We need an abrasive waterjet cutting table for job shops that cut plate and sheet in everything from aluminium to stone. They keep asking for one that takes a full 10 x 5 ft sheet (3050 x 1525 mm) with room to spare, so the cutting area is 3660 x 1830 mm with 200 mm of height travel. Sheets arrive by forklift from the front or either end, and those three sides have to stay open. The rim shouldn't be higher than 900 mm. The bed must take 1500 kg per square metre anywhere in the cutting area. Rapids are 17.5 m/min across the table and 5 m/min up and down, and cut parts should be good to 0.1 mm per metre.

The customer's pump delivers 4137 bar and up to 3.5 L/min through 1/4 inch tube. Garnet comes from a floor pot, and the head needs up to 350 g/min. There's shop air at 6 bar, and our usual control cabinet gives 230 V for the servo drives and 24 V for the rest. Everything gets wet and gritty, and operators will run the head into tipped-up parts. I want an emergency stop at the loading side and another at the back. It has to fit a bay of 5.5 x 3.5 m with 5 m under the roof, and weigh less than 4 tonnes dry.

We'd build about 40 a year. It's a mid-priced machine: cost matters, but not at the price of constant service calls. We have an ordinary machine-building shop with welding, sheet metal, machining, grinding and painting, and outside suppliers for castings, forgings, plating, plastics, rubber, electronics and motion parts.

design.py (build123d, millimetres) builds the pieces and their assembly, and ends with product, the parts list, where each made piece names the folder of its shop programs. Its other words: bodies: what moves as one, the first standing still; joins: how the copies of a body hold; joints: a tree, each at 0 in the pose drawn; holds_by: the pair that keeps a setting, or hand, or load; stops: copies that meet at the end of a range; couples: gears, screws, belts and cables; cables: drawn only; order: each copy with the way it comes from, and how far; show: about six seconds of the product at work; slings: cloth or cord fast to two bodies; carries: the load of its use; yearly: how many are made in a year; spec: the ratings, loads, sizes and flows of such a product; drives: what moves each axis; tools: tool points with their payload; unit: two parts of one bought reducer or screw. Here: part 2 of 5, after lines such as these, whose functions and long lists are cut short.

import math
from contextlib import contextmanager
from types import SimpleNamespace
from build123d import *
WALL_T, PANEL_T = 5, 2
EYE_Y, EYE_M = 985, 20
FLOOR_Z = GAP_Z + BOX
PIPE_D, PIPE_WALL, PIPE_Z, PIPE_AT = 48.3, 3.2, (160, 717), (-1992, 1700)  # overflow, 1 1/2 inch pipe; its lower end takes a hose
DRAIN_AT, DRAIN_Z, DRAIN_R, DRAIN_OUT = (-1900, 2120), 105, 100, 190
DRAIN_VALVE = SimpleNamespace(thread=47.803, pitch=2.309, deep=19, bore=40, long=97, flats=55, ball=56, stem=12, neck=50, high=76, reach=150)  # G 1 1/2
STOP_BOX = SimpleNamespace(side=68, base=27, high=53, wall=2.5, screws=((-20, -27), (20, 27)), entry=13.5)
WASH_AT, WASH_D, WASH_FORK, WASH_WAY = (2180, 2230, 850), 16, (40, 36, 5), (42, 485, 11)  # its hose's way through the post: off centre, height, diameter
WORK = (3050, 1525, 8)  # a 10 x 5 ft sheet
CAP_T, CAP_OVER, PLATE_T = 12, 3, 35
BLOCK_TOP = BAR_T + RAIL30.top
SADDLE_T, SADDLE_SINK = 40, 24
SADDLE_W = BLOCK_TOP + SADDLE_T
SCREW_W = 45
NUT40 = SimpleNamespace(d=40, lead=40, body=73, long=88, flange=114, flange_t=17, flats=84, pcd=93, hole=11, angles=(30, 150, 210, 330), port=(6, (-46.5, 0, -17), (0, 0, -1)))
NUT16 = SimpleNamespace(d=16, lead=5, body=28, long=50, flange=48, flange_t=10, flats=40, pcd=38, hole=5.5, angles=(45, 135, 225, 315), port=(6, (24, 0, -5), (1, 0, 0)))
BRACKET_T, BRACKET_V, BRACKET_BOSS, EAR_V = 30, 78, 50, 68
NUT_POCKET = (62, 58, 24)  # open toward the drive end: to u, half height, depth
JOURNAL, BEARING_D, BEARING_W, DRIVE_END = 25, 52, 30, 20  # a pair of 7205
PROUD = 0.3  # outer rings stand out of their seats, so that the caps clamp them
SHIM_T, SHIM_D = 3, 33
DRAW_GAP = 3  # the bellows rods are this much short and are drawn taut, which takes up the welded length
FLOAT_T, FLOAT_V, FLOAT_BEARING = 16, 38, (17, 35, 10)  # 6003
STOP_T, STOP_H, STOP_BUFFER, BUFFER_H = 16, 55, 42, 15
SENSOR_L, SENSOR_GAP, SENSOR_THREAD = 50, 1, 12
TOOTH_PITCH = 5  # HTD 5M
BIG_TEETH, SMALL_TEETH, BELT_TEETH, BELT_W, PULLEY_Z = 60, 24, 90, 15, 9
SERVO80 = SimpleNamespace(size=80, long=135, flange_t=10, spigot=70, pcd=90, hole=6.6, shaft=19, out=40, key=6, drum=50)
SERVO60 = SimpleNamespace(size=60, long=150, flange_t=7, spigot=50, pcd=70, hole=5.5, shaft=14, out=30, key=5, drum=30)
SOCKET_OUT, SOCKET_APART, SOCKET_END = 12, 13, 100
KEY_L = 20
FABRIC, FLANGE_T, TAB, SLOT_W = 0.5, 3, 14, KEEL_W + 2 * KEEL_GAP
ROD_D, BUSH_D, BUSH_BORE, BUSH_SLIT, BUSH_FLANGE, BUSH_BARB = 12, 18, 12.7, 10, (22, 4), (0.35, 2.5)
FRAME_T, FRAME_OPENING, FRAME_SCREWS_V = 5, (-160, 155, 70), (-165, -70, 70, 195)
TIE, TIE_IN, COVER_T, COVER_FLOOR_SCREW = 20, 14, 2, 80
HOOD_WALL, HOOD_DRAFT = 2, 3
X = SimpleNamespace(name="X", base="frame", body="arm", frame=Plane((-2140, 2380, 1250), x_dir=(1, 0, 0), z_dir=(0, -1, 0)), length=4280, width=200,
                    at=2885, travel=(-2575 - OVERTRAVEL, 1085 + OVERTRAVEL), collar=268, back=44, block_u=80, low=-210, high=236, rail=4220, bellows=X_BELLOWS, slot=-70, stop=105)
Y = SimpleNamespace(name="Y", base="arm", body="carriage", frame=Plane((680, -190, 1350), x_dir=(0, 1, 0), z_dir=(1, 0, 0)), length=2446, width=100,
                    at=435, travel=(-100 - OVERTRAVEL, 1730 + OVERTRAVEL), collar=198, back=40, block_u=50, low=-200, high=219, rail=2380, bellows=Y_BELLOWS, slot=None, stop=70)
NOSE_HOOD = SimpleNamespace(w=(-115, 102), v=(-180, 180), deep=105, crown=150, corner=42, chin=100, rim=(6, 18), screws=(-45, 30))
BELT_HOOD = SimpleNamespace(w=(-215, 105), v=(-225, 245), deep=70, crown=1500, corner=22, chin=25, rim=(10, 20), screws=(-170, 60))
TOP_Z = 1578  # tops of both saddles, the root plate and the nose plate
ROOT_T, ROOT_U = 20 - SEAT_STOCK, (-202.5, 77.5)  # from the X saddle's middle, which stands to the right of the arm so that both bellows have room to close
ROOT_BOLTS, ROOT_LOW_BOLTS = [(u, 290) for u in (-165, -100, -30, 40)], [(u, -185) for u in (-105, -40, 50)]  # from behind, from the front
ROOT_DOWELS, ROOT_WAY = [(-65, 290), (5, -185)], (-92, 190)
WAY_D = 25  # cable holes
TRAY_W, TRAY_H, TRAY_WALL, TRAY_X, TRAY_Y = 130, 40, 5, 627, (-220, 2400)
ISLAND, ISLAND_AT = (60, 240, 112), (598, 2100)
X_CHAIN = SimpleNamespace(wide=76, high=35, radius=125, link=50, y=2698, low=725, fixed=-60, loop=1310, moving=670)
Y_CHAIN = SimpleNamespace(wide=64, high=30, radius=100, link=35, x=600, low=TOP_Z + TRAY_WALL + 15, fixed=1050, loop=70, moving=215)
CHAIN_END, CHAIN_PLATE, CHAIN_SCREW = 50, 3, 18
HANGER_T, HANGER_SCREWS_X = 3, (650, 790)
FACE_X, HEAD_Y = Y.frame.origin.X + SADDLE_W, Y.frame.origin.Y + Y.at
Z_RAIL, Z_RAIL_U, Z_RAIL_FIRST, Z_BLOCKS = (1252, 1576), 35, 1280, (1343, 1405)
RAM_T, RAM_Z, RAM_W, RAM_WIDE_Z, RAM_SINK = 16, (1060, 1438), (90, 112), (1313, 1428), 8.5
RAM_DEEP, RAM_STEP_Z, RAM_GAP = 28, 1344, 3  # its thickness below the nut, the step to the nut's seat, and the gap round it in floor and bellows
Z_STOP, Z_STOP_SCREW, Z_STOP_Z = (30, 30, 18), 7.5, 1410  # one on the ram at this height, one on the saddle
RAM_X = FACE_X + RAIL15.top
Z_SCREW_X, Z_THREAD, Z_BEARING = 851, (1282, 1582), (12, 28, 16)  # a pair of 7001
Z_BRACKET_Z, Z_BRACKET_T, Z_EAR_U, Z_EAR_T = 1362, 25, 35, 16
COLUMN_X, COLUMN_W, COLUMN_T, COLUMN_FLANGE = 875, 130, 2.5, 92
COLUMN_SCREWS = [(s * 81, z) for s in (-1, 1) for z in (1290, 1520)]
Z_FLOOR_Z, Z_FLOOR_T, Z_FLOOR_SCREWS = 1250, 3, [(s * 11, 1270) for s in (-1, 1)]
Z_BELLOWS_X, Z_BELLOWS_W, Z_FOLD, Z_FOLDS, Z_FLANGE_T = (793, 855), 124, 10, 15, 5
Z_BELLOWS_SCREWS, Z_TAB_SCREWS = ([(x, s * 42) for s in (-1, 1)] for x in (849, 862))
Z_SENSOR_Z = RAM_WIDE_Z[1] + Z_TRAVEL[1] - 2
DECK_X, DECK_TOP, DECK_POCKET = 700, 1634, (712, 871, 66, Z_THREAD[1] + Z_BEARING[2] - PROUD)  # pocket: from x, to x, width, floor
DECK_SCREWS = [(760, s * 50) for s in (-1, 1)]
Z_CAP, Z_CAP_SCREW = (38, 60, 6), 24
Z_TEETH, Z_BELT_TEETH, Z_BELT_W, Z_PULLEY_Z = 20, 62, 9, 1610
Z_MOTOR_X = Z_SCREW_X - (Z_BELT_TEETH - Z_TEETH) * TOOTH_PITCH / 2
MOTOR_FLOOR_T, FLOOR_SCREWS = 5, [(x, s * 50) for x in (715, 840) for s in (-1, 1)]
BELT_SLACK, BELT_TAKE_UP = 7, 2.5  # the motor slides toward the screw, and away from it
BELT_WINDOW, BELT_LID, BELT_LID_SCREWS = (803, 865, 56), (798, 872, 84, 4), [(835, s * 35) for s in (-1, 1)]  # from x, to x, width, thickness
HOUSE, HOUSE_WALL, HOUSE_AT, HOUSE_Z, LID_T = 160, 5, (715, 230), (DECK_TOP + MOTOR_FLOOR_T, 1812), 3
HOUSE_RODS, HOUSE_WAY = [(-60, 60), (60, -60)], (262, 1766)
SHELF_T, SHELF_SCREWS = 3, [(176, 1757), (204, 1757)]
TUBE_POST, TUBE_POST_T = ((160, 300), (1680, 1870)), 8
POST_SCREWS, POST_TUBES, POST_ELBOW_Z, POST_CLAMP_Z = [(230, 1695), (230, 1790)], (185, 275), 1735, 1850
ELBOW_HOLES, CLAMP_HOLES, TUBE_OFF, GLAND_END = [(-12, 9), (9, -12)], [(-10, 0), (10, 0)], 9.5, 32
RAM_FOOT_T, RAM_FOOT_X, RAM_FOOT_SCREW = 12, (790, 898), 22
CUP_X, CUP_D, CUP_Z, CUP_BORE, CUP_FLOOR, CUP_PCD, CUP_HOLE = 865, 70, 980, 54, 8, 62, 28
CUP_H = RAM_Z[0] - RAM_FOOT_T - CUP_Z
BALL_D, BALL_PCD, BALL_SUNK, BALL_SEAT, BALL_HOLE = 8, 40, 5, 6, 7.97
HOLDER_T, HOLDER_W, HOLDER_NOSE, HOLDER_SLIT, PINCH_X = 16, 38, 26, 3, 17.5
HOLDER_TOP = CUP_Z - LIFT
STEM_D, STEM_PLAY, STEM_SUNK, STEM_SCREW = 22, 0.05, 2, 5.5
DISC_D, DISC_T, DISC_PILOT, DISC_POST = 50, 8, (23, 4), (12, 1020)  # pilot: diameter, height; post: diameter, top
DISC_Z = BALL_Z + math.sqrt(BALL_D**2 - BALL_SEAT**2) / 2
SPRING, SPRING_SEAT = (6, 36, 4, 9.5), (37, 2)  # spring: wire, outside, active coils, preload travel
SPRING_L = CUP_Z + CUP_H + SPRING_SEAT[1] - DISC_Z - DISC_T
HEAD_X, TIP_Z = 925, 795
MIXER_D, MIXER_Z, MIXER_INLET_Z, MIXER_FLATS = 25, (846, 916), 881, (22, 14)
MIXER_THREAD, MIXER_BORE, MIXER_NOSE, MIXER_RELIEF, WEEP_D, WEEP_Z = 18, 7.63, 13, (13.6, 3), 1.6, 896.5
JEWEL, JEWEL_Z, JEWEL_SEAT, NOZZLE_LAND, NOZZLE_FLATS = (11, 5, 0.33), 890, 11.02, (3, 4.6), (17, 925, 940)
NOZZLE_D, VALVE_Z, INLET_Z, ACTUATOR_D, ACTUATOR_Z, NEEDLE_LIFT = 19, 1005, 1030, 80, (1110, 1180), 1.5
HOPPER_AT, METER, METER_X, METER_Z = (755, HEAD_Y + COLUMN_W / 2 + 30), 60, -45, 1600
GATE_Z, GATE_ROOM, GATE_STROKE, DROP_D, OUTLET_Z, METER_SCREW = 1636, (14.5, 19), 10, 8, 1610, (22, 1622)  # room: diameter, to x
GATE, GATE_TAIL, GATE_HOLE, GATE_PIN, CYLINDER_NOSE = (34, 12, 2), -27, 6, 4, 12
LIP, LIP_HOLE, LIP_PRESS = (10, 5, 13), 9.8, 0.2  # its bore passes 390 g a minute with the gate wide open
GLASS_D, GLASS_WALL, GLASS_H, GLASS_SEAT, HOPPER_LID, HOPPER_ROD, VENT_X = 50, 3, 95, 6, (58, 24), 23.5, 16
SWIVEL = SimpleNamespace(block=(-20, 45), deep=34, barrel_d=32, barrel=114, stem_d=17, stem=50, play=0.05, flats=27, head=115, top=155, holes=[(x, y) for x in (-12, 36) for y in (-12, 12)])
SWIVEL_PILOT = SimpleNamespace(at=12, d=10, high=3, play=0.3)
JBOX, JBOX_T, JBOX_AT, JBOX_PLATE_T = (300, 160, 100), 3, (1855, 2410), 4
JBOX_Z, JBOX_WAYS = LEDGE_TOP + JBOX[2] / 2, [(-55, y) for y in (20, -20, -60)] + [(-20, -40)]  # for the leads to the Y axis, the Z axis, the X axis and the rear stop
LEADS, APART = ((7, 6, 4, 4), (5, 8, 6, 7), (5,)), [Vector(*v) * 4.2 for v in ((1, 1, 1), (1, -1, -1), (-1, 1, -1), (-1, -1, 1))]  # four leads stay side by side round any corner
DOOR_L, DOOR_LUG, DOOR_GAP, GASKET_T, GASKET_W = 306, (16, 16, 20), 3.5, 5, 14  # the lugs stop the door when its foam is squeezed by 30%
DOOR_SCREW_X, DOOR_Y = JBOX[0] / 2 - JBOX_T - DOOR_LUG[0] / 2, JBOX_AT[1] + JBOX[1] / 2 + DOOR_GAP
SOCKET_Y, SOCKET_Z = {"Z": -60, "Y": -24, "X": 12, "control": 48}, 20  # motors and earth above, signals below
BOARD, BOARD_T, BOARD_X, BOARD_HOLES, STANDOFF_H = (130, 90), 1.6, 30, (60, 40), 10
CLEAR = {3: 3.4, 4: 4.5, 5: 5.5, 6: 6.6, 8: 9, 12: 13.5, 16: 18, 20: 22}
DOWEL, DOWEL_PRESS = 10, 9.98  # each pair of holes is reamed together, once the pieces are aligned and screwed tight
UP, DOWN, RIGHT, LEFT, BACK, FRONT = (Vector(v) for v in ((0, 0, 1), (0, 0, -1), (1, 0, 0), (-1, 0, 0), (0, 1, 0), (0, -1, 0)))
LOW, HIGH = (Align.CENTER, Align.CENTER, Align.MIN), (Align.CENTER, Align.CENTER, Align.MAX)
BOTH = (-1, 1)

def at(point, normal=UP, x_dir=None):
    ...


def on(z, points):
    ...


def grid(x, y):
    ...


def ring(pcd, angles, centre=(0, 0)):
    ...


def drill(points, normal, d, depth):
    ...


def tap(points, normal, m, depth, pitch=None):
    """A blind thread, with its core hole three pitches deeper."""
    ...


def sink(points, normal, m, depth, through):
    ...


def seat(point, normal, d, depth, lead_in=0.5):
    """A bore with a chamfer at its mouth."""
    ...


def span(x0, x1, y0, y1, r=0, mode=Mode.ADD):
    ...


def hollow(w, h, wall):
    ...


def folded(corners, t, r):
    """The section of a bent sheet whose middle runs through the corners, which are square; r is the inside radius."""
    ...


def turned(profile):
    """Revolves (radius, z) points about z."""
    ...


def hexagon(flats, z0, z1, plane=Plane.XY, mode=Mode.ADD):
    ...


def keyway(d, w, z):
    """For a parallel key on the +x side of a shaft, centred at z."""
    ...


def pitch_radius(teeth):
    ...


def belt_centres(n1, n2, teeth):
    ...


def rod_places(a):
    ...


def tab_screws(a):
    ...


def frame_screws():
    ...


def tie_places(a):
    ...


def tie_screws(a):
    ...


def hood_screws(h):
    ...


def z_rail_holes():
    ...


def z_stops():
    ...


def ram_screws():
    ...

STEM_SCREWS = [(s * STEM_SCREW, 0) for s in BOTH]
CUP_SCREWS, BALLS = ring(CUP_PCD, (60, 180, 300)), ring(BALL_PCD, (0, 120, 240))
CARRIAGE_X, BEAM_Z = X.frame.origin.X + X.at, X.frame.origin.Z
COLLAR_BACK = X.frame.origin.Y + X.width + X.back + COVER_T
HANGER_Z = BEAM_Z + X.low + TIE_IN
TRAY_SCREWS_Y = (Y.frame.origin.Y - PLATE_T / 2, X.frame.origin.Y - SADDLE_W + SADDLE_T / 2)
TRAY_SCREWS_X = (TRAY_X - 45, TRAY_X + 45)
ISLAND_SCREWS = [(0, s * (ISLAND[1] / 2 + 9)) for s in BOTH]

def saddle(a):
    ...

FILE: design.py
def make_y_saddle():
    level = Y.frame.origin.Z
    with BuildPart() as plate:
        saddle(Y)
        tap([(s * Z_RAIL_U, z - level, SADDLE_T) for s in BOTH for z in z_rail_holes()], UP, 4, 8)
        tap([(u, z - level, SADDLE_T) for u, z in COLUMN_SCREWS + Z_FLOOR_SCREWS], UP, 5, 9)
        drill([(s * Z_STOP_SCREW, z_stops()[1] - level, SADDLE_T) for s in BOTH], UP, 6, SADDLE_T - NUT_POCKET[2])
        tap([(u, TOP_Z - level, x - FACE_X + SADDLE_T) for x, u in DECK_SCREWS], BACK, 8, 18)
    return plate.part


def make_nut_bracket():
    flat = NUT40.flats / 2
    with BuildPart() as bracket:
        with BuildSketch() as outline:
            span(-flat, BLOCK_TOP - SCREW_W, -BRACKET_V, BRACKET_V)
            span(0, flat, -BRACKET_BOSS, BRACKET_BOSS)
            fillet([p for p in outline.vertices() if abs(abs(p.Y) - BRACKET_BOSS) < 0.1], 6)
        extrude(amount=BRACKET_T)
        seat((0, 0, BRACKET_T), UP, NUT40.body + 0.05, BRACKET_T)
        drill([(y, x, BRACKET_T) for x, y in ring(NUT40.pcd, NUT40.angles)], UP, 10, BRACKET_T)
        tap([(BLOCK_TOP - SCREW_W, s * EAR_V, BRACKET_T / 2) for s in BOTH], RIGHT, 8, 16)
    return bracket.part


def make_root_plate():
    # drawn like the X saddle that it is bolted to; the arm is welded on z = ROOT_T, and z = 0 is then ground square to its rail seats
    def across(points):
        return [(Y.frame.origin.X + w - CARRIAGE_X, Y.frame.origin.Z + v - BEAM_Z, ROOT_T) for w, v in points]

    with BuildPart() as plate:
        with BuildSketch():
            span(*ROOT_U, X.low, TOP_Z - BEAM_Z)
        extrude(amount=ROOT_T)
        drill(on(ROOT_T, ROOT_BOLTS), UP, 12, ROOT_T)
        drill(on(ROOT_T, ROOT_LOW_BOLTS), UP, CLEAR[12], ROOT_T)
        drill(on(ROOT_T, ROOT_DOWELS), UP, DOWEL_PRESS, ROOT_T)
        drill(on(ROOT_T, [ROOT_WAY]), UP, WAY_D, ROOT_T)
        drill(across([(SCREW_W, s * FLOAT_V) for s in BOTH]), UP, 8, ROOT_T)
        drill(across(rod_places(Y)), UP, 6, ROOT_T)
        tap(across(tab_screws(Y)), UP, 5, 9)
    return plate.part


def bellows_frame(a):
    with BuildPart() as frame:
        with BuildSketch():
            span(-a.width - a.back, SADDLE_W, a.low, a.high, 3)
            span(-a.width - 6, FRAME_OPENING[2], *FRAME_OPENING[:2], 5, Mode.SUBTRACT)
            if a.slot:  # passes the keel
                span(a.slot - SLOT_W / 2, a.slot + SLOT_W / 2, a.low, FRAME_OPENING[0], mode=Mode.SUBTRACT)
        extrude(amount=FRAME_T)
        drill(on(FRAME_T, frame_screws() + tie_places(a)), UP, CLEAR[5], FRAME_T)
        drill(on(FRAME_T, tab_screws(a)), UP, 5, FRAME_T)
        drill(on(FRAME_T, rod_places(a)), UP, BUSH_D, FRAME_T)
    return frame.part


def make_x_frame():
    return bellows_frame(X)


def make_y_frame():
    return bellows_frame(Y)


def tie_bar(a):
    half = a.collar / 2 - FRAME_T
    with BuildPart() as bar:
        Box(2 * half, TIE, TIE)
        for s in BOTH:
            tap([(s * half, 0, 0)], RIGHT * s, 5, 13)
        drill([(u, 0, TIE / 2) for u in tie_screws(a)], UP, 5, TIE)
    return bar.part


def make_x_tie_bar():
    return tie_bar(X)


def make_y_tie_bar():
    return tie_bar(Y)


def collar_cover(a):
    t = COVER_T
    back, top, bottom = -a.width - a.back - t / 2, a.high + t / 2, a.low - t / 2
    with BuildPart() as cover:
        with BuildSketch(Plane.YZ):
            add(folded([(top, BLOCK_TOP - 0.5), (top, back), (bottom, back), (bottom, a.slot - SLOT_W / 2 if a.slot else BLOCK_TOP)], t, 2.5))
        extrude(amount=a.collar / 2, both=True)
        drill([(u, v, back - t / 2) for u in tie_screws(a) for _, v in tie_places(a)], DOWN, CLEAR[5], t)
        if a is X:
            drill([(*ROOT_WAY, back - t / 2)], DOWN, WAY_D, t)
    return cover.part


def make_x_cover():
    return collar_cover(X)


def make_x_cover_floor():
    # closes the carriage between keel and saddle; origin under the saddle's middle
    middle = SADDLE_W - SADDLE_T / 2
    with BuildPart() as floor:
        with BuildSketch():
            span(-X.collar / 2, X.collar / 2, X.slot + SLOT_W / 2 - middle, SADDLE_T / 2, 3)
        extrude(amount=COVER_T)
        drill([(s * COVER_FLOOR_SCREW, 0, 0) for s in BOTH], DOWN, CLEAR[5], COVER_T)
    return floor.part


def make_y_cover():
    return collar_cover(Y)


def bellows_rod(a):
    long = a.length - DRAW_GAP
    with BuildPart() as rod:
        Cylinder(ROD_D / 2, long, align=LOW)
        tap([(0, 0, 0)], DOWN, 6, 15)
        tap([(0, 0, long)], UP, 6, 15)
    return rod.part


def make_x_rod():
    return bellows_rod(X)


def make_y_rod():
    return bellows_rod(Y)


def make_rod_bush():
    # slit along its length: it clips over the rod, and is squeezed by hand to pass its barb through the frame
    bore, r, (barb, nose), (flange, high) = BUSH_BORE / 2, BUSH_D / 2 - 0.03, BUSH_BARB, BUSH_FLANGE
    end, neck = -FRAME_T - nose, -FRAME_T - 0.1
    with BuildPart() as bush:
        turned([(bore + 0.4, end), (r - 0.3, end), (r + barb, neck - 0.7), (r + barb, neck), (r, neck), (r, 0), (flange / 2, 0), (flange / 2, high), (bore, high), (bore, end + 0.4)])
        with Locations((flange / 2, 0, end)):
            Box(flange, BUSH_SLIT, high - end, align=LOW, mode=Mode.SUBTRACT)
    return bush.part


def hood_body(h, grow, rim):
    """The solid under a formed hood's inside (grow = 0) or outside, standing on a rim of that thickness."""
    slope, deep = math.tan(math.radians(HOOD_DRAFT)), h.deep - HOOD_WALL + grow
    mid, half = sum(h.w) / 2, (h.w[1] - h.w[0]) / 2 - HOOD_WALL + grow
    low, high = h.v[0] + (HOOD_WALL - grow) * math.hypot(1, h.chin / h.deep), h.v[1] - HOOD_WALL + grow
    with BuildPart() as body:
        with BuildSketch(Plane.XZ) as plan:
            Polygon((mid - half, 0), (mid + half, 0), (mid + half - 2 * deep * slope, 2 * deep), (mid - half + 2 * deep * slope, 2 * deep), align=None)
            with Locations((mid, deep - h.crown - grow)):
                Circle(h.crown + grow, mode=Mode.INTERSECT)
            fillet([p for p in plan.vertices() if p.Y > 1], h.corner + grow)
        extrude(amount=400, both=True)
        with BuildSketch(Plane.YZ):
            Polygon((low, 0), (high, 0), (high - 2 * deep * slope, 2 * deep), (low + 2 * deep * h.chin / h.deep, 2 * deep), align=None)
        extrude(amount=400, both=True, mode=Mode.INTERSECT)
        ends = [f for f in body.faces().filter_by(GeomType.PLANE) if abs(f.normal_at().Y) > 0.5]
        fillet([e for f in ends for e in f.edges() if e.center().Z > 1], 5 + grow)
        if rim:
            with BuildSketch():
                span(h.w[0] - h.rim[0], h.w[1] + h.rim[0], h.v[0] - h.rim[1], h.v[1] + h.rim[1])
            extrude(amount=rim)
            fillet(body.faces().filter_by(Plane.XY).sort_by(Axis.Z)[1].inner_wires()[0].edges(), 1)
    return body.part


def hood(h):
    with BuildPart() as shell:
        add(hood_body(h, HOOD_WALL, HOOD_WALL))
        add(hood_body(h, 0, 0), mode=Mode.SUBTRACT)
        drill(on(HOOD_WALL, hood_screws(h)), UP, CLEAR[5], HOOD_WALL)
    return shell.part


def make_nose_hood():
    return hood(NOSE_HOOD)


def make_belt_hood():
    return hood(BELT_HOOD)


def tray_section():
    half = [(TRAY_W / 2, 0), (TRAY_W / 2, TRAY_H), (TRAY_W / 2 - TRAY_WALL, TRAY_H), (TRAY_W / 2 - TRAY_WALL, TRAY_WALL)]
    return half + [(-x, z) for x, z in half[::-1]]


def make_chain_tray():
    with BuildPart() as tray:
        with BuildSketch(Plane.XZ.offset(-TRAY_Y[0])):
            Polygon(*tray_section(), align=None)
        extrude(amount=TRAY_Y[0] - TRAY_Y[1])
        drill([(x - TRAY_X, y, TRAY_WALL) for x in TRAY_SCREWS_X for y in TRAY_SCREWS_Y], UP, CLEAR[6], TRAY_WALL)
        drill([(Y_CHAIN.x + s * CHAIN_SCREW - TRAY_X, Y_CHAIN.fixed - CHAIN_END / 2, TRAY_WALL) for s in BOTH], UP, 5, TRAY_WALL)
        drill([(ISLAND_AT[0] + x - TRAY_X, ISLAND_AT[1] + y, TRAY_WALL) for x, y in ISLAND_SCREWS], UP, 5, TRAY_WALL)
    return tray.part


def make_chain_hanger():
    # origin on the X cover's rear face, under the moving end of the chain
    t, c = HANGER_T, X_CHAIN
    top = HANGER_Z - (c.low + 2 * c.radius - c.high / 2)
    with BuildPart() as hanger:
        with BuildSketch(Plane.YZ):
            add(folded([(t / 2, top + 12), (t / 2, -t / 2), (c.y + c.wide / 2 - COLLAR_BACK, -t / 2)], t, 3))
        extrude(amount=CHAIN_END)
        with BuildSketch(Plane.XZ):
            span(HANGER_SCREWS_X[0] - 12 - c.moving, HANGER_SCREWS_X[1] + 12 - c.moving, top - 12, top + 12, 4)
        extrude(amount=-t)
        drill([(x - c.moving, t, top) for x in HANGER_SCREWS_X], BACK, CLEAR[5], t)
        drill([(CHAIN_END / 2, c.y + s * CHAIN_SCREW - COLLAR_BACK, 0) for s in BOTH], UP, CLEAR[5], t)
    return hanger.part


# ================================================================ Z axis
def make_ram():
    # thick where it reaches down to the head, so that the jet's push and the pressure tube don't bend it
    top = RAM_Z[1] - RAM_Z[0]
    with BuildPart() as ram:
        with BuildSketch() as outline:
            span(-RAM_W[0] / 2, RAM_W[0] / 2, 0, top)
            span(-RAM_W[1] / 2, RAM_W[1] / 2, *(z - RAM_Z[0] for z in RAM_WIDE_Z))
            fillet([p for p in outline.vertices() if 1 < p.Y < top - 1 and abs(p.X) < RAM_W[0] / 2 + 1], 6)
        extrude(amount=RAM_DEEP)
        with BuildSketch(Plane.XY.offset(RAM_T)):
            span(-RAM_W[1] / 2, RAM_W[1] / 2, RAM_STEP_Z - RAM_Z[0], top)
        extrude(amount=RAM_DEEP - RAM_T, mode=Mode.SUBTRACT)
        sink([(u, z - RAM_Z[0], RAM_DEEP) for u, z in ram_screws()], UP, 4, RAM_DEEP - RAM_T + RAM_SINK, RAM_DEEP)
        drill([(s * Z_EAR_U, Z_BRACKET_Z + Z_BRACKET_T / 2 - RAM_Z[0], RAM_T) for s in BOTH], UP, 6, RAM_T)
        drill([(s * Z_STOP_SCREW, Z_STOP_Z - RAM_Z[0], RAM_T) for s in BOTH], UP, 6, RAM_T)
        tap([(s * RAM_FOOT_SCREW, 0, RAM_T / 2) for s in BOTH], FRONT, 6, 17)
    return ram.part


def make_z_stop():
    with BuildPart() as stop:
        Box(*Z_STOP, align=LOW)
        drill([(s * Z_STOP_SCREW, 0, 0) for s in BOTH], DOWN, CLEAR[6], Z_STOP[2])
    return stop.part


def make_z_nut_bracket():
    back = RAM_X + RAM_T - Z_SCREW_X
    with BuildPart() as bracket:
        with BuildSketch() as outline:
            span(back, back + Z_EAR_T, -Z_EAR_U - 8, Z_EAR_U + 8)
            span(back, NUT16.flats / 2, -23, 23)
            fillet([p for p in outline.vertices() if abs(abs(p.Y) - 23) < 0.1], 5.5)
        extrude(amount=Z_BRACKET_T)
        seat((0, 0, 0), DOWN, NUT16.body + 0.03, Z_BRACKET_T)
        tap(on(0, ring(NUT16.pcd, NUT16.angles)), DOWN, 5, 12)
        drill([(back + Z_EAR_T, s * Z_EAR_U, Z_BRACKET_T / 2) for s in BOTH], RIGHT, CLEAR[6], Z_EAR_T)
    return bracket.part


def ram_window(x):
    span(RAM_X - RAM_GAP - x, RAM_X + RAM_DEEP + RAM_GAP - x, -RAM_W[0] / 2 - RAM_GAP, RAM_W[0] / 2 + RAM_GAP, RAM_GAP, Mode.SUBTRACT)


def make_column_floor():
    # origin on the saddle's face, at the floor's top
    t = Z_FLOOR_T
    with BuildPart() as floor:
        with BuildSketch(Plane.XZ):
            add(folded([(t / 2, 30), (t / 2, -t / 2), (12, -t / 2)], t, 3.75))
        extrude(amount=22, both=True)
        with BuildSketch():
            span(Z_BELLOWS_X[0] + 1 - FACE_X, COLUMN_X - COLUMN_T - 0.5 - FACE_X, -Z_BELLOWS_W / 2, Z_BELLOWS_W / 2, 3)
            ram_window(FACE_X)
        extrude(amount=-t)
        drill([(t, u, z - Z_FLOOR_Z) for u, z in Z_FLOOR_SCREWS], RIGHT, CLEAR[5], t)
        drill([(x - FACE_X, u, 0) for x, u in Z_BELLOWS_SCREWS], UP, CLEAR[4], t)
    return floor.part


def make_column_cover():
    t = COLUMN_T
    half, out, bottom = (COLUMN_W - t) / 2, COLUMN_X - FACE_X - t / 2, Z_FLOOR_Z - Z_FLOOR_T
    with BuildPart() as cover:
        with BuildSketch():
            add(folded([(t / 2, -COLUMN_FLANGE), (t / 2, -half), (out, -half), (out, half), (t / 2, half), (t / 2, COLUMN_FLANGE)], t, 2.5))
        extrude(amount=TOP_Z - 0.5 - bottom)
        drill([(t, u, z - bottom) for u, z in COLUMN_SCREWS], RIGHT, CLEAR[5], t)
        drill([(RAM_X + RAM_T / 2 - FACE_X, COLUMN_W / 2, Z_SENSOR_Z - bottom)], BACK, 8, t)  # M8 x 1
    return cover.part


def make_deck():
    # holds the Z screw's bearings and hides its belt; origin on the screw's axis, at the deck's underside
    high, floor = DECK_TOP - TOP_Z, DECK_POCKET[3] - TOP_Z
    with BuildPart() as deck:
        with BuildSketch():
            span(DECK_X - Z_SCREW_X, COLUMN_X - Z_SCREW_X, -COLUMN_W / 2, COLUMN_W / 2, 5)
        extrude(amount=high)
        with BuildSketch(Plane.XY.offset(high)):
            span(DECK_POCKET[0] - Z_SCREW_X, DECK_POCKET[1] - Z_SCREW_X, -DECK_POCKET[2] / 2, DECK_POCKET[2] / 2, 9)
        extrude(amount=floor - high, mode=Mode.SUBTRACT)
        drill([(0, 0, floor)], UP, 23, floor)
        seat((0, 0, floor), UP, Z_BEARING[1], Z_BEARING[2] - PROUD)
        tap([(0, s * Z_CAP_SCREW, floor) for s in BOTH], UP, 4, 11)
        sink([(x - Z_SCREW_X, u, high) for x, u in DECK_SCREWS], UP, 8, 12, high)
        tap([(x - Z_SCREW_X, u, high) for x, u in FLOOR_SCREWS], UP, 5, 13)
        tap([(HOPPER_AT[0] + s * METER_SCREW[0] - Z_SCREW_X, COLUMN_W / 2, METER_SCREW[1] - TOP_Z) for s in BOTH], BACK, 6, 12)
    return deck.part


def make_z_bearing_cap():
    with BuildPart() as cap:
        with BuildSketch():
            RectangleRounded(*Z_CAP[:2], 12)
            Circle(23 / 2, mode=Mode.SUBTRACT)
        extrude(amount=Z_CAP[2])
        drill([(0, s * Z_CAP_SCREW, 0) for s in BOTH], DOWN, CLEAR[4], Z_CAP[2])
    return cap.part


def make_motor_floor():
    # origin under the Z motor; its slots slacken and tension the belt, which is led onto its pulleys and checked through the window
    hx, hy = HOUSE_AT[0] - Z_MOTOR_X, HOUSE_AT[1] - HEAD_Y
    with BuildPart() as floor:
        with BuildSketch():
            span(hx - HOUSE / 2, hx + HOUSE / 2, hy - HOUSE / 2, hy + HOUSE / 2, 2 * HOUSE_WALL)
            span(0, COLUMN_X - Z_MOTOR_X, -COLUMN_W / 2, COLUMN_W / 2, 5)
            Circle(SERVO60.spigot / 2 + 0.15, mode=Mode.SUBTRACT)
            span(BELT_WINDOW[0] - Z_MOTOR_X, BELT_WINDOW[1] - Z_MOTOR_X, -BELT_WINDOW[2] / 2, BELT_WINDOW[2] / 2, 6, Mode.SUBTRACT)
            with Locations(*[(x - Z_MOTOR_X + (BELT_TAKE_UP - BELT_SLACK) / 2, u) for x, u in FLOOR_SCREWS]):
                SlotCenterToCenter(BELT_SLACK + BELT_TAKE_UP, CLEAR[5], mode=Mode.SUBTRACT)
        extrude(amount=MOTOR_FLOOR_T)
        drill(on(0, ring(SERVO60.pcd, (45, 135, 225, 315))), DOWN, 5, MOTOR_FLOOR_T)
        drill([(hx + x, hy + y, 0) for x, y in HOUSE_RODS], DOWN, 5, MOTOR_FLOOR_T)
        drill([(x - Z_MOTOR_X, u, 0) for x, u in BELT_LID_SCREWS], DOWN, 4, MOTOR_FLOOR_T)
    return floor.part


def make_belt_lid():
    x0, x1, wide, t = BELT_LID
    with BuildPart() as lid:
        with BuildSketch():
            span(x0 - Z_MOTOR_X, x1 - Z_MOTOR_X, -wide / 2, wide / 2, 5)
        extrude(amount=t)
        drill([(x - Z_MOTOR_X, u, 0) for x, u in BELT_LID_SCREWS], DOWN, CLEAR[4], t)
    return lid.part


def make_motor_house():
    y0, z0 = HOUSE_AT[1], HOUSE_Z[0]
    with BuildPart() as house:
        with BuildSketch():
            hollow(HOUSE, HOUSE, HOUSE_WALL)
        extrude(amount=HOUSE_Z[1] - z0)
        drill([(-HOUSE / 2, HOUSE_WAY[0] - y0, HOUSE_WAY[1] - z0)], LEFT, WAY_D, HOUSE_WALL)
        drill([(-HOUSE / 2, y - y0, z - z0) for y, z in SHELF_SCREWS], LEFT, 5, HOUSE_WALL)
        drill([(HOUSE / 2, y - y0, z - z0) for y, z in POST_SCREWS], RIGHT, 5, HOUSE_WALL)
    return house.part


def make_house_lid():
    with BuildPart() as lid:
        with BuildSketch():
            RectangleRounded(HOUSE, HOUSE, 2 * HOUSE_WALL)
        extrude(amount=LID_T)
        drill(on(0, HOUSE_RODS), DOWN, CLEAR[5], LID_T)
    return lid.part

def make_chain_shelf():
    # origin on the motor house's wall, under the moving end of the Y chain
    t, c = SHELF_T, Y_CHAIN
    x0, y0, z0 = HOUSE_AT[0] - HOUSE / 2, c.moving - CHAIN_END / 2, c.low + 2 * c.radius - c.high / 2
    with BuildPart() as shelf:
        with BuildSketch(Plane.XZ):
            add(folded([(-t / 2, -36), (-t / 2, -t / 2), (c.x - c.wide / 2 - x0, -t / 2)], t, 3))
        extrude(amount=CHAIN_END / 2, both=True)
        drill([(0, y - y0, z - z0) for y, z in SHELF_SCREWS], RIGHT, CLEAR[5], t)
        drill([(c.x + s * CHAIN_SCREW - x0, 0, 0) for s in BOTH], UP, CLEAR[5], t)
    return shelf.part


def post_fitting_holes():
    near, far = POST_TUBES
    elbow, swivel = [(near + a, POST_ELBOW_Z + b) for a, b in ELBOW_HOLES], [(far - b, POST_ELBOW_Z + a) for a, b in SWIVEL.holes]
    return elbow + swivel + [(near + a, POST_CLAMP_Z) for a, _ in CLAMP_HOLES]


def make_tube_post():
    (y0, y1), (z0, z1) = TUBE_POST
    with BuildPart() as post:
        with BuildSketch():
            span(0, y1 - y0, 0, z1 - z0, 6)
        extrude(amount=TUBE_POST_T)
        drill([(y - y0, z - z0, 0) for y, z in POST_SCREWS], DOWN, CLEAR[5], TUBE_POST_T)
        drill([(y - y0, z - z0, 0) for y, z in post_fitting_holes()], DOWN, 5, TUBE_POST_T)
        drill([(POST_TUBES[1] - y0, POST_ELBOW_Z + SWIVEL_PILOT.at - z0, 0)], DOWN, SWIVEL_PILOT.d, TUBE_POST_T)
    return post.part


# ================================================================ head and garnet feed
def make_ram_foot():
    with BuildPart() as foot:
        with BuildSketch():
            span(RAM_FOOT_X[0] - CUP_X, RAM_FOOT_X[1] - CUP_X, -Z_BELLOWS_W / 2, Z_BELLOWS_W / 2, 3)
        extrude(amount=RAM_FOOT_T)
        sink([(RAM_X + RAM_T / 2 - CUP_X, s * RAM_FOOT_SCREW, 0) for s in BOTH], DOWN, 6, 7, RAM_FOOT_T)
        sink(on(RAM_FOOT_T, CUP_SCREWS), UP, 4, 5, RAM_FOOT_T)
        drill([(0, 0, 0)], DOWN, *SPRING_SEAT)
        drill([(0, 0, 0)], DOWN, 8, RAM_FOOT_T)  # M8 x 1
        drill([(x - CUP_X, u, 0) for x, u in Z_TAB_SCREWS], DOWN, 4, RAM_FOOT_T)
    return foot.part


def make_breakaway_cup():
    r, bore = CUP_D / 2, CUP_BORE / 2
    with BuildPart() as cup:
        turned([(CUP_HOLE / 2, 0), (r - 1, 0), (r, 1), (r, CUP_H), (bore + 0.5, CUP_H), (bore, CUP_H - 0.5), (bore, CUP_FLOOR), (CUP_HOLE / 2, CUP_FLOOR)])
        tap(on(CUP_H, CUP_SCREWS), UP, 4, 15)
        drill(on(CUP_FLOOR, BALLS), UP, BALL_HOLE, BALL_SUNK)
    return cup.part


def make_spring_disc():
    # the spring presses it down on the cup's three balls, and the head hangs on its stem: a push from below lifts it as readily as one from the side
    r, stem, pilot, post = (STEM_D - STEM_PLAY) / 2, HOLDER_TOP - STEM_SUNK - DISC_Z, DISC_T + DISC_PILOT[1], DISC_POST[1] - DISC_Z
    with BuildPart() as disc:
        turned([(0, stem), (r - 0.5, stem), (r, stem + 0.5), (r, 0), (DISC_D / 2, 0), (DISC_D / 2, DISC_T), (DISC_PILOT[0] / 2, DISC_T),
                (DISC_PILOT[0] / 2, pilot), (DISC_POST[0] / 2, pilot), (DISC_POST[0] / 2, post), (0, post)])
        drill(on(0, BALLS), DOWN, BALL_SEAT, 4)
        tap(on(stem, STEM_SCREWS), DOWN, 6, 18)
    return disc.part


def holder_outline():
    with BuildSketch(mode=Mode.PRIVATE) as outline:
        Circle(CUP_D / 2)
        span(0, HEAD_X - CUP_X + HOLDER_NOSE, -HOLDER_W / 2, HOLDER_W / 2)
        fillet([p for p in outline.vertices() if 0 < p.X < CUP_D / 2], 12)
        fillet([p for p in outline.vertices() if p.X > CUP_D], 3)
    return outline.sketch


def make_head_holder():
    reach = HEAD_X - CUP_X
    with BuildPart() as holder:
        extrude(holder_outline(), amount=-HOLDER_T)
        seat((reach, 0, 0), UP, NOZZLE_D + 0.02, HOLDER_T)
        drill([(0, 0, 0)], UP, STEM_D, STEM_SUNK)
        drill(on(0, STEM_SCREWS), UP, CLEAR[6], HOLDER_T)
        drill([(reach + PINCH_X, -HOLDER_W / 2, -HOLDER_T / 2)], FRONT, 6, HOLDER_W)
        drill([(reach + PINCH_X, -HOLDER_W / 2, -HOLDER_T / 2)], FRONT, CLEAR[6], HOLDER_W / 2)
        with Locations((reach + HOLDER_NOSE / 2, 0, 0)):
            Box(HOLDER_NOSE, HOLDER_SLIT, HOLDER_T, align=HIGH, mode=Mode.SUBTRACT)
    return holder.part


def make_breakaway_spring():
    with BuildPart() as spring:
        Cylinder(SPRING[1] / 2, SPRING_L, align=LOW)
        Hole(SPRING[1] / 2 - SPRING[0])
    return spring.part


def make_mixing_body():
    r, high, z0, (relief, wide) = MIXER_D / 2, MIXER_Z[1] - MIXER_Z[0], MIXER_Z[0], MIXER_RELIEF
    with BuildPart() as body:
        turned([(0, 0), (7, 0), (8, 1), (8, MIXER_NOSE - wide), (relief / 2, MIXER_NOSE - wide), (relief / 2, MIXER_NOSE), (r - 1, MIXER_NOSE), (r, MIXER_NOSE + 1),
                (r, high - 1), (r - 1, high), (0, high)])  # M16 x 1.5 for the collet's nut
        with Locations(*[(s * (MIXER_FLATS[0] + r) / 2, 0, high) for s in BOTH]):
            Box(r, MIXER_D, MIXER_FLATS[1], align=HIGH, mode=Mode.SUBTRACT)
        drill([(0, 0, high)], UP, MIXER_BORE, high)
        drill([(0, 0, high)], UP, JEWEL_SEAT, MIXER_Z[1] - JEWEL_Z)
        drill([(0, 0, high)], UP, 14.5, MIXER_Z[1] - JEWEL_Z - JEWEL[1])
        drill([(0, 0, high)], UP, 16, MIXER_THREAD)  # M16 x 1.5
        drill([(0, -r, WEEP_Z - z0)], FRONT, WEEP_D, 7)  # a leak at the jewel comes out here, and puts no pressure on the thread
        drill([(0, r, MIXER_INLET_Z - z0)], BACK, 5, r)
        drill([(0, r, MIXER_INLET_Z - z0)], BACK, 6, 8)
    return body.part


def make_meter_body():
    # origin under the hopper's axis
    half, gate, outlet = METER / 2, GATE_Z - METER_Z, OUTLET_Z - METER_Z
    with BuildPart() as body:
        with BuildSketch():
            span(METER_X, half, -half, half, 3)
        extrude(amount=METER)
        drill([(0, 0, METER)], UP, GLASS_D + 0.3, GLASS_SEAT)
        drill([(0, 0, METER)], UP, LIP_HOLE, METER - gate)
        drill([(0, 0, METER)], UP, DROP_D, METER - outlet + 3)
        with Locations((0, 0, METER - GLASS_SEAT)):
            Cone(0, 9, 9, align=HIGH, mode=Mode.SUBTRACT)  # funnel
        tap(on(METER, grid(HOPPER_ROD, HOPPER_ROD)), UP, 4, 12)
        drill([(METER_X, 0, gate)], LEFT, GATE_ROOM[0], GATE_ROOM[1] - METER_X)
        with Locations(at((GATE_ROOM[1], 0, gate), RIGHT)):
            Cone(GATE_ROOM[0] / 2, 0, 0.3 * GATE_ROOM[0], align=LOW, mode=Mode.SUBTRACT)  # the drill's point
        drill([(METER_X, 0, gate)], LEFT, 16, CYLINDER_NOSE + 3)  # M16 x 1.5
        drill([(half, 0, gate)], RIGHT, 6, half - GATE_ROOM[1])  # for the screw that limits the gate's stroke, and so sets the feed
        drill([(half, 0, outlet)], RIGHT, 5.5, half + 3)
        drill([(METER_X, 0, outlet)], LEFT, 5.5, -METER_X)  # lets in the air that carries the garnet to the head
        tap([(half, 0, outlet)], RIGHT, 10, 9, 1)
        drill([(s * METER_SCREW[0], half, METER_SCREW[1] - METER_Z) for s in BOTH], BACK, CLEAR[6], METER)
    return body.part


def make_garnet_gate():
    # a flat slide on the cylinder's clevis pin; it touches nothing but the rubber lip, so no grain can wedge it. Origin at its tail
    long, wide, t = GATE
    with BuildPart() as gate:
        with BuildSketch():
            span(0, long, -wide / 2, wide / 2, 1)
        extrude(amount=t / 2, both=True)
        drill([(-GATE_TAIL - GATE_STROKE, 0, t / 2)], UP, GATE_HOLE, t)
        drill([(GATE_PIN, 0, t / 2)], UP, 2.1, t)
    return gate.part


def make_hopper_tube():
    with BuildPart() as tube:
        Cylinder(GLASS_D / 2, GLASS_H, align=LOW)
        Hole(GLASS_D / 2 - GLASS_WALL)
    return tube.part


def make_hopper_lid():
    side, t = HOPPER_LID
    with BuildPart() as lid:
        with BuildSketch():
            RectangleRounded(side, side, 5)
        extrude(amount=t)
        drill([(0, 0, 0)], DOWN, GLASS_D + 0.3, GLASS_SEAT)
        drill([(x, 0, GLASS_SEAT) for x in (0, VENT_X)], DOWN, 10, t - GLASS_SEAT)  # M10 x 1
        drill(on(0, grid(HOPPER_ROD, HOPPER_ROD)), DOWN, CLEAR[4], t)
    return lid.part


# ================================================================ junction box
def board_posts():
    return [(BOARD_X + x, y) for x, y in grid(*BOARD_HOLES)]


def make_junction_box():
    # a length of tube, welded to the ledge; origin at its middle
    (long, wide, high), t = JBOX, JBOX_T
    with BuildPart() as box:
        with BuildSketch(Plane.XZ):
            hollow(long, high, t)
        extrude(amount=wide / 2, both=True)
        drill([(-long / 2, y, s * SOCKET_Z) for name, y in SOCKET_Y.items() for s in BOTH if s < 0 or name != "control"], LEFT, 20.5, t)
        drill([(-long / 2, SOCKET_Y["control"], SOCKET_Z)], LEFT, CLEAR[6], t)  # earth stud, on bare metal
        drill(on(-high / 2, JBOX_WAYS), DOWN, WAY_D, t)
    return box.part


def make_junction_front():
    with BuildPart() as front:
        with BuildSketch():
            RectangleRounded(JBOX[0] - 1, JBOX[2] - 1, 2 * JBOX_T)
        extrude(amount=JBOX_PLATE_T)
    return front.part


def make_junction_door():
    # comes off to the rear with the board on it
    with BuildPart() as door:
        with BuildSketch():
            RectangleRounded(DOOR_L, JBOX[2] - 1, JBOX_T)
        extrude(amount=JBOX_PLATE_T)
        drill([(s * DOOR_SCREW_X, 0, 0) for s in BOTH], DOWN, CLEAR[5], JBOX_PLATE_T)
        drill(on(0, board_posts()), DOWN, 3, JBOX_PLATE_T)
    return door.part


def make_door_gasket():
    # closed-cell EPDM with an adhesive back
    with BuildPart() as gasket:
        with BuildSketch():
            RectangleRounded(DOOR_L, JBOX[2] - 1, JBOX_T)
            RectangleRounded(DOOR_L - 2 * GASKET_W, JBOX[2] - 2 * GASKET_W, JBOX_T, mode=Mode.SUBTRACT)
            with Locations(*[(s * DOOR_SCREW_X, 0) for s in BOTH]):
                Rectangle(DOOR_LUG[0] + 1, DOOR_LUG[1] + 1, mode=Mode.SUBTRACT)
            with Locations(*board_posts()):
                Rectangle(8, 8, mode=Mode.SUBTRACT)
        extrude(amount=GASKET_T)
    return gasket.part


def make_door_lug():
    # its face is left bare, and earths the door
    with BuildPart() as lug:
        Box(*DOOR_LUG, align=HIGH)
        tap([(0, 0, 0)], UP, 5, 14)
    return lug.part


def make_interface_board():
    with BuildPart() as board:
        Box(*BOARD, BOARD_T, align=LOW)
        drill(on(0, grid(*BOARD_HOLES)), DOWN, 3.2, BOARD_T)
    return board.part


# ================================================================ bought parts
SOCKET_HEAD = {3: (5.5, 2.5), 4: (7, 3), 5: (8.5, 4), 6: (10, 5), 8: (13, 6), 10: (16, 8), 12: (18, 10)}
BUTTON_HEAD = {4: (7.6, 2.2, 2.5), 5: (9.5, 2.75, 3), 6: (10.5, 3.3, 4)}
NUT = {4: (7, 3.2), 5: (8, 4.7), 6: (10, 5.2), 12: (18, 10.8), 20: (30, 18)}


def shank(m, length):
    c = min(0.6, 0.12 * m)
    return [(0, -length), (m / 2 - c, -length), (m / 2, c - length), (m / 2, 0)]


def make_socket_screw(m, length):
    head, key = SOCKET_HEAD[m]
    with BuildPart() as screw:
        turned(shank(m, length) + [(head / 2, 0), (head / 2, 0.9 * m), (head / 2 - 0.1 * m, m), (0, m)])
        hexagon(key, 0.45 * m, m, mode=Mode.SUBTRACT)
    return screw.part


def make_button_screw(m, length):
    head, high, key = BUTTON_HEAD[m]
    with BuildPart() as screw:
        turned(shank(m, length) + [(head / 2, 0), (head / 2, 0.15 * high), (0.42 * head, 0.6 * high), (0.65 * key, high), (0, high)])
        hexagon(key, 0.4 * high, high, mode=Mode.SUBTRACT)
    return screw.part


def make_stud(m, length):
    with BuildPart() as stud:
        turned(shank(m, length) + [(0, 0)])
    return stud.part


def make_set_screw(m, length):
    with BuildPart() as screw:
        add(make_stud(m, length))
        hexagon(m / 2, -0.39 * length, 0, mode=Mode.SUBTRACT)
    return screw.part


def make_nut(m):
    with BuildPart() as nut:
        hexagon(NUT[m][0], 0, NUT[m][1])
        Hole(m / 2)
    return nut.part


def make_dome_nut(m):
    flats, high = NUT[m][0], 0.8 * m
    r = 0.475 * flats
    with BuildPart() as nut:
        hexagon(flats, 0, high)
        Cylinder(r, 2 * m, align=LOW)
        fillet(nut.edges().sort_by(Axis.Z)[-1], r - 0.3)
        drill([(0, 0, 0)], DOWN, m, 1.2 * m)
    return nut.part


def make_dowel(d, length):
    c = d / 10
    with BuildPart() as pin:
        turned([(0, 0), (d / 2 - c, 0), (d / 2, c), (d / 2, length - c), (d / 2 - c, length), (0, length)])
    return pin.part


def make_levelling_foot():
    with BuildPart() as foot:
        turned([(0, 0), (50, 0), (50, 8), (18, 22), (10, 22), (10, 104), (9, 105), (0, 105)])
        hexagon(24, 22, 34)
    return foot.part


def make_eye_bolt():
    with BuildPart() as bolt:
        turned(shank(EYE_M, 30) + [(20, 0), (20, 6), (4, 13), (0, 13)])
        with Locations(at((0, 0, 35.5), BACK)):
            Torus(28, 8)
    return bolt.part


def make_work_sheet():
    with BuildPart() as sheet:
        Box(*WORK, align=LOW)
    return sheet.part


def make_drain_bend():
    # origin on the tank's floor; it turns to the rear and ends in a pipe thread
    v, drop = DRAIN_VALVE, FLOOR_Z + WALL_T - DRAIN_Z
    with BuildPart() as bend:
        with BuildLine(Plane.YZ) as way:
            FilletPolyline((0, 0), (0, -drop), (DRAIN_OUT - v.deep, -drop), radius=DRAIN_R)
        with BuildSketch() as section:
            Circle(PIPE_D / 2)
            Circle(PIPE_D / 2 - PIPE_WALL, mode=Mode.SUBTRACT)
        sweep(section.sketch, way.line)
        with BuildSketch(Plane((0, DRAIN_OUT - v.deep, -drop), z_dir=BACK)) as end:
            Circle(v.thread / 2)
            Circle(PIPE_D / 2 - PIPE_WALL, mode=Mode.SUBTRACT)
        extrude(end.sketch, amount=v.deep)
    return bend.part


def make_drain_valve():
    # the pipe's axis is x
    v = DRAIN_VALVE
    with BuildPart() as body:
        Cylinder(v.ball / 2 + 2.5, v.long - 2 * v.deep - 1, rotation=(0, 90, 0))
        Cylinder(v.stem / 2 + 3.5, v.neck, align=LOW)
        for s in BOTH:
            hexagon(v.flats, v.long / 2 - v.deep - 1, v.long / 2, Plane((0, 0, 0), x_dir=BACK, z_dir=RIGHT * s))
            drill([(s * v.long / 2, 0, 0)], RIGHT * s, v.thread, v.deep)
        drill([(v.long / 2, 0, 0)], RIGHT, v.bore, v.long)
        drill([(0, 0, v.neck)], UP, v.stem + 0.2, v.neck)
        Sphere(v.ball / 2 + 0.15, mode=Mode.SUBTRACT)
    return body.part


def make_drain_handle():
    # ball, stem and lever; the ball's bore lies along the lever
    v, low = DRAIN_VALVE, DRAIN_VALVE.neck + 0.3
    with BuildPart() as handle:
        Sphere(v.ball / 2)
        Cylinder(v.stem / 2, low + 10, align=LOW)
        drill([(v.ball / 2, 0, 0)], RIGHT, v.bore, v.ball)
        with BuildSketch(Plane.XZ):
            Polygon((-11, low), (17, low), (40, v.high - 4), (v.reach, v.high - 4), (v.reach, v.high), (38, v.high), (15, low + 4), (-11, low + 4), align=None)
        extrude(amount=11, both=True)
    return handle.part


def stop_box_shell(z0, z1, floor):
    b = STOP_BOX
    with BuildSketch(Plane.XY.offset(z0)) as outside:
        RectangleRounded(b.side, b.side, 5)
    extrude(outside.sketch, amount=z1 - z0)
    with BuildSketch(Plane.XY.offset(z0 + b.wall * floor)) as inside:
        RectangleRounded(b.side - 2 * b.wall, b.side - 2 * b.wall, 2.5)
    extrude(inside.sketch, amount=z1 - z0 - b.wall, mode=Mode.SUBTRACT)


def make_stop_box():
    b = STOP_BOX
    with BuildPart() as box:
        stop_box_shell(0, b.base, True)
        with Locations(at((0, -b.side / 2, b.entry), FRONT)):
            Cylinder(11.5, 8, align=HIGH)
        drill([(0, -b.side / 2, b.entry)], FRONT, 16, 8)  # M16 x 1.5
        drill(on(0, b.screws), DOWN, CLEAR[4], b.wall)
    return box.part


def make_stop_box_lid():
    b = STOP_BOX
    with BuildPart() as lid:
        stop_box_shell(b.base, b.high, False)
        fillet(lid.edges().group_by(Axis.Z)[-1], 2)
        drill([(0, 0, b.high)], UP, 22.3, b.wall)  # 22 mm push button, IEC 60947-5-1
    return lid.part


def make_cable_gland():
    with BuildPart() as body:
        turned(shank(16, 8) + [(8, 18), (5, 22), (0, 22)])
        hexagon(19, 0, 4)
        hexagon(19, 8, 16)
        Hole(LEADS[1][0] / 2)
    return body.part


def make_wash_nozzle():
    # its collar's underside is at z = 0, and the hose hangs from its foot
    r = WASH_D / 2
    with BuildPart() as nozzle:
        turned([(0, -25), (5, -25), (r, -20), (r, 0), (r + 4, 0), (r + 4, 6), (r, 8), (3, 20), (0, 20)])
        Hole(1.5)
    return nozzle.part


def grease_port(unit):
    m, point, way = unit.port
    drill([point], way, m, m + 1)


def make_grease_nipple(m):
    k = m / 6
    with BuildPart() as nipple:
        turned(shank(m, 5.5 * k) + [(r * k, z * k) for r, z in ((3, 3), (2.45, 4.4), (2.45, 5.8), (3.25, 6.8), (3.25, 7.9), (1.6, 10.5), (0, 10.5))])
        hexagon(m + 1, 0, 3 * k)
    return nipple.part


def rail_section(r, length, play, mode=Mode.ADD):
    w, n, h = r.w / 2 + play, r.waist / 2 + play, r.h
    side = [(w, -play), (w, 0.45 * h), (n, 0.58 * h), (n, 0.68 * h), (w, 0.8 * h), (w, 0.95 * h + play), (w - 0.05 * h, h + play)]
    with BuildSketch(Plane.YZ) as section:
        Polygon(*side, *[(-y, z) for y, z in side[::-1]], align=None)
    extrude(section.sketch, amount=length / 2, both=True, mode=mode)


def make_rail(r, length, holes):
    with BuildPart() as rail:
        rail_section(r, length, 0)
        with Locations(*[(u, 0, r.h) for u in holes]):
            CounterBoreHole(r.hole / 2, r.head / 2, r.sink, r.h)
    return rail.part


def make_rail_block(r):
    with BuildPart() as block:
        with Locations((0, 0, r.gap)):
            Box(r.steel, r.wide, r.top - r.gap, align=LOW)
            Box(r.long, r.wide - 2, r.top - r.gap - 2, align=LOW)  # end caps with wipers
        rail_section(r, r.long, 0.1, Mode.SUBTRACT)
        drill(on(r.top, grid(r.grid / 2, r.grid / 2)), UP, r.m, r.deep)
        grease_port(r)
    return block.part


SHOULDER_U = BEARING_W - PROUD - PLATE_T  # the screw's shoulder, from the end plate's inner face
LOCK_L = 8
KEY_Z = -BEARING_W - PULLEY_Z - 14


def screw_thread(a):
    return a.length - SHOULDER_U + (-SHOULDER_U - SHIM_T if a is X else 1 - FLOAT_T)


def make_ball_screw(a):
    # z runs along the travel from the drive end's shoulder
    long, fixed, j, r = screw_thread(a), BEARING_W + LOCK_L, JOURNAL / 2, NUT40.d / 2
    drive = [(0, -fixed - 30), (DRIVE_END / 2 - 0.5, -fixed - 30), (DRIVE_END / 2, -fixed - 29.5), (DRIVE_END / 2, -BEARING_W - PULLEY_Z), (j - 1, -BEARING_W - PULLEY_Z), (j, -fixed), (j, 0)]
    k, wide = (j, fixed + SHIM_T) if a is X else (FLOAT_BEARING[0] / 2, FLOAT_BEARING[2])
    with BuildPart() as screw:
        turned(drive + [(r - 3.5, 0), (r, 2), (r, long - 2), (k + 2.5, long), (k, long), (k, long + wide), (k - 1, long + wide + 1), (0, long + wide + 1)])
        keyway(DRIVE_END, 6, KEY_Z)
    return screw.part


def make_z_screw():
    # z runs down from the shoulder under its bearings
    long, top = Z_THREAD[1] - Z_THREAD[0], Z_THREAD[1] - Z_PULLEY_Z
    with BuildPart() as screw:
        turned([(0, top - 22), (4.5, top - 22), (5, top - 21.5), (5, top), (5.5, top), (6, top + 0.5), (6, 0), (7.5, 0), (8, 0.5), (8, long - 1), (7, long), (0, long)])
        keyway(10, 3, top - 11)
    return screw.part


def make_ball_nut(n):
    # the flange seats at z = 0, the body runs up
    with BuildPart() as nut:
        with BuildSketch():
            Circle(n.flange / 2)
            Rectangle(n.flange, n.flats, mode=Mode.INTERSECT)
            with Locations(*ring(n.pcd, n.angles)):
                Circle(n.hole / 2, mode=Mode.SUBTRACT)
        extrude(amount=-n.flange_t)
        Cylinder(n.body / 2, n.long - n.flange_t, align=LOW)
        chamfer(nut.edges().sort_by(Axis.Z)[-1], 0.8)
        Hole(n.d / 2 + 0.2)
        grease_port(n)
    return nut.part


def make_inner_ring(bore, outside, wide):
    with BuildPart() as inner:
        Cylinder(bore / 2 + 0.16 * (outside - bore), wide, align=LOW)
        Hole(bore / 2)
    return inner.part


def make_outer_ring(bore, outside, wide):
    r, lip, shield = outside / 2, outside / 2 - 0.16 * (outside - bore), bore / 2 + 0.16 * (outside - bore) + 0.1
    with BuildPart() as outer:
        turned([(shield, 0.5), (lip, 0.5), (lip, 0), (r - 0.3, 0), (r, 0.3), (r, wide - 0.3), (r - 0.3, wide), (lip, wide), (lip, wide - 0.5), (shield, wide - 0.5)])
    return outer.part


def make_lock_nut(m, outside, high):
    with BuildPart() as nut:
        turned([(m / 2, 0), (outside / 2 - 2.5, 0), (outside / 2, 1.5), (outside / 2, high), (m / 2, high)])
        with PolarLocations(outside / 2, 4):
            Box(outside / 9, outside / 8, 2 * high, mode=Mode.SUBTRACT)
    return nut.part


def make_key(w):
    # x is radial, from the floor of the shaft's keyway
    with BuildPart() as key:
        with BuildSketch(Plane.YZ):
            SlotOverall(KEY_L, w, rotation=90)
        extrude(amount=w)
    return key.part


def pulley_length(belt):
    return belt + 13


def make_pulley(teeth, belt, bore, key, hub):
    r, long = pitch_radius(teeth) - 0.572, pulley_length(belt)
    with BuildSketch() as groove:
        Polygon((0.3, 1.625), (-2.16, 1.525), (-2.16, -1.525), (0.3, -1.625), align=None)
        fillet(groove.vertices().sort_by(Axis.X)[:2], 1.48)
    with BuildPart() as pulley:
        Cylinder(hub / 2, 8, align=LOW)
        with Locations((0, 0, 8), (0, 0, long - 1.5)):
            Cylinder(r + 2.3, 1.5, align=LOW)
        with BuildSketch(Plane.XY.offset(9.5)):
            Circle(r)
            with PolarLocations(r, teeth):
                add(groove.sketch, mode=Mode.SUBTRACT)
        extrude(amount=belt + 2)
        with BuildSketch():
            Circle(bore / 2)
            span(0, bore / 2 + 0.4 * key + 0.2, -key / 2, key / 2)
        extrude(amount=long, mode=Mode.SUBTRACT)
        drill([(0, hub / 2, 4)], BACK, 4, hub / 2)
    return pulley.part


def belt_layout(n1, n2, teeth):
    r1, r2, c = pitch_radius(n1), pitch_radius(n2), belt_centres(n1, n2, teeth)
    a = math.asin((r1 - r2) / c)
    return r1, r2, c, a, c * math.cos(a)


def pulley_turns(n1, n2, teeth):
    """Degrees from the line of centres to a belt tooth on each pulley."""
    r1, r2, _, a, run = belt_layout(n1, n2, teeth)
    return math.degrees(math.pi / 2 - a + TOOTH_PITCH / 2 / r1), math.degrees(math.pi / 2 - a - (TOOTH_PITCH / 2 - run) % TOOTH_PITCH / r2)


def make_belt(n1, n2, teeth, wide):
    r1, r2, c, a, run = belt_layout(n1, n2, teeth)

    def point(s, h):  # s along the pitch line, clockwise from the top of the first pulley; h outside it
        wrap = r2 * (math.pi - 2 * a)
        if s < run:
            return (r1 + h) * math.sin(a) + s * math.cos(a), (r1 + h) * math.cos(a) - s * math.sin(a)
        if s < run + wrap:
            t = math.pi / 2 - a - (s - run) / r2
            return c + (r2 + h) * math.cos(t), (r2 + h) * math.sin(t)
        s -= run + wrap
        if s < run:
            return c + (r2 + h) * math.sin(a) - s * math.cos(a), -(r2 + h) * math.cos(a) - s * math.sin(a)
        t = a - math.pi / 2 - (s - run) / r1
        return (r1 + h) * math.cos(t), (r1 + h) * math.sin(t)

    half = [(0.7, -2.45), (1.35, -1.6), (1.6, -0.55)]
    inside = [point((k + 0.5) * TOOTH_PITCH + u, h) for k in range(teeth) for u, h in [(-u, h) for u, h in half[::-1]] + half]
    with BuildPart() as belt:
        with BuildSketch():
            with BuildLine():
                p, q = point(0, 1.2), point(run, 1.2)
                Line(p, q)
                ThreePointArc(q, (c + r2 + 1.2, 0), (q[0], -q[1]))
                Line((q[0], -q[1]), (p[0], -p[1]))
                ThreePointArc((p[0], -p[1]), (-r1 - 1.2, 0), p)
            make_face()
            Polygon(*inside[::-1], align=None, mode=Mode.SUBTRACT)
        extrude(amount=wide / 2, both=True)
    return belt.part


def make_servo_case(m):
    # flange face at z = 0; power and encoder sockets on the -y side, open to the rear
    with BuildPart() as case:
        with BuildSketch():
            RectangleRounded(m.size, m.size, 5)
            with Locations(*ring(m.pcd, (45, 135, 225, 315))):
                Circle(m.hole / 2, mode=Mode.SUBTRACT)
        extrude(amount=-m.flange_t)
        with BuildSketch() as body:
            Rectangle(m.size, m.size)
            chamfer(body.vertices(), 0.33 * m.size)
        extrude(amount=-m.long)
        Cylinder(m.spigot / 2, 3, align=LOW)
        with Locations(*[(s * SOCKET_APART, -m.size / 2 - SOCKET_OUT + 1.5, -SOCKET_END) for s in BOTH]):
            Box(20, 23, 30, align=LOW)
        drill([(0, 0, 3)], UP, m.shaft + 0.1, m.long - 10)
        drill([(0, 0, -20)], UP, m.drum + 1, 62)
    return case.part


def make_servo_rotor(m):
    r, drum = m.shaft / 2, m.drum / 2
    with BuildPart() as rotor:
        turned([(0, 15 - m.long), (r, 15 - m.long), (r, -81.9), (drum, -81.9), (drum, -20.1), (r, -20.1), (r, m.out - 0.5), (r - 0.5, m.out), (0, m.out)])
        keyway(m.shaft, m.key, motor_key_z(m))
    return rotor.part


def motor_key_z(m):
    return PULLEY_Z + 14 if m is SERVO80 else HOUSE_Z[0] - Z_PULLEY_Z - 11


def make_buffer():
    with BuildPart() as buffer:
        turned(shank(6, 12) + [(10, 0), (10, BUFFER_H - 2), (8, BUFFER_H), (0, BUFFER_H)])
    return buffer.part


def make_sensor():
    # its face is at z = 0, the cable leaves at the top
    with BuildPart() as sensor:
        turned([(0, 0), (3.6, 0), (4, 0.4), (4, SENSOR_L - 5), (3.2, SENSOR_L - 5), (3.2, SENSOR_L), (0, SENSOR_L)])
    return sensor.part


def make_crash_switch():
    # its plunger's tip is at z = 0, and gives 6 mm after it has switched
    with BuildPart() as switch:
        turned([(0, 0), (1, 0), (1.5, 0.5), (1.5, 6), (3.6, 6), (4, 6.4), (4, SENSOR_L - 3), (3.2, SENSOR_L - 3), (3.2, SENSOR_L), (0, SENSOR_L)])
    return switch.part


def pleats(z0, z1, folds, depth, x0, x1, y0, y1, seam, gap):
    """Folded fabric round the rectangle x0..x1, y0..y1, open by gap at x = seam in the y0 side."""
    step = (z1 - z0) / (2 * folds)
    thick = FABRIC * math.hypot(depth, step) / step
    outer = [(z0 + k * step, (depth - thick) * (1 - k % 2)) for k in range(2 * folds + 1)]
    section = outer + [(z, inset + thick) for z, inset in outer[::-1]]
    corners = [(seam + gap / 2, y0, 0, 1), (x1, y0, -1, 1), (x1, y1, -1, -1), (x0, y1, 1, -1), (x0, y0, 1, 1), (seam - gap / 2, y0, 0, 1)]
    return Solid.make_loft([Wire.make_polygon([(x + dx * inset, y + dy * inset, z) for z, inset in section]) for x, y, dx, dy in corners], ruled=True)


def bellows_lengths(a):
    return a.at - a.collar / 2, a.length - a.at - a.collar / 2


def make_bellows(a, length):
    (back, front), (low, high), fold = a.bellows.w, a.bellows.v, a.bellows.fold
    seam, gap = (a.slot, SLOT_W) if a.slot else (-a.width / 2, 1)
    with BuildSketch() as flange:
        span(back, front, low - TAB, high + TAB)
        span(back + fold, front - fold, low + fold, high - fold, mode=Mode.SUBTRACT)
        span(seam - gap / 2, seam + gap / 2, low - TAB, 0, mode=Mode.SUBTRACT)
        with Locations(*tab_screws(a)):
            Circle(CLEAR[5] / 2, mode=Mode.SUBTRACT)
        with Locations(*frame_screws(), *tie_places(a)):
            Circle(5.5, mode=Mode.SUBTRACT)  # room for the heads of the frame's screws
        with Locations(*rod_places(a)):
            Circle(BUSH_D / 2 + 1.5, mode=Mode.SUBTRACT)
    with BuildPart() as bellows:
        add(pleats(FLANGE_T, length - FLANGE_T, a.bellows.folds, fold, back, front, low, high, seam, gap))
        add([extrude(Plane.XY.offset(z) * flange.sketch, amount=FLANGE_T, mode=Mode.PRIVATE) for z in (0, length - FLANGE_T)], clean=False)
    return bellows.part
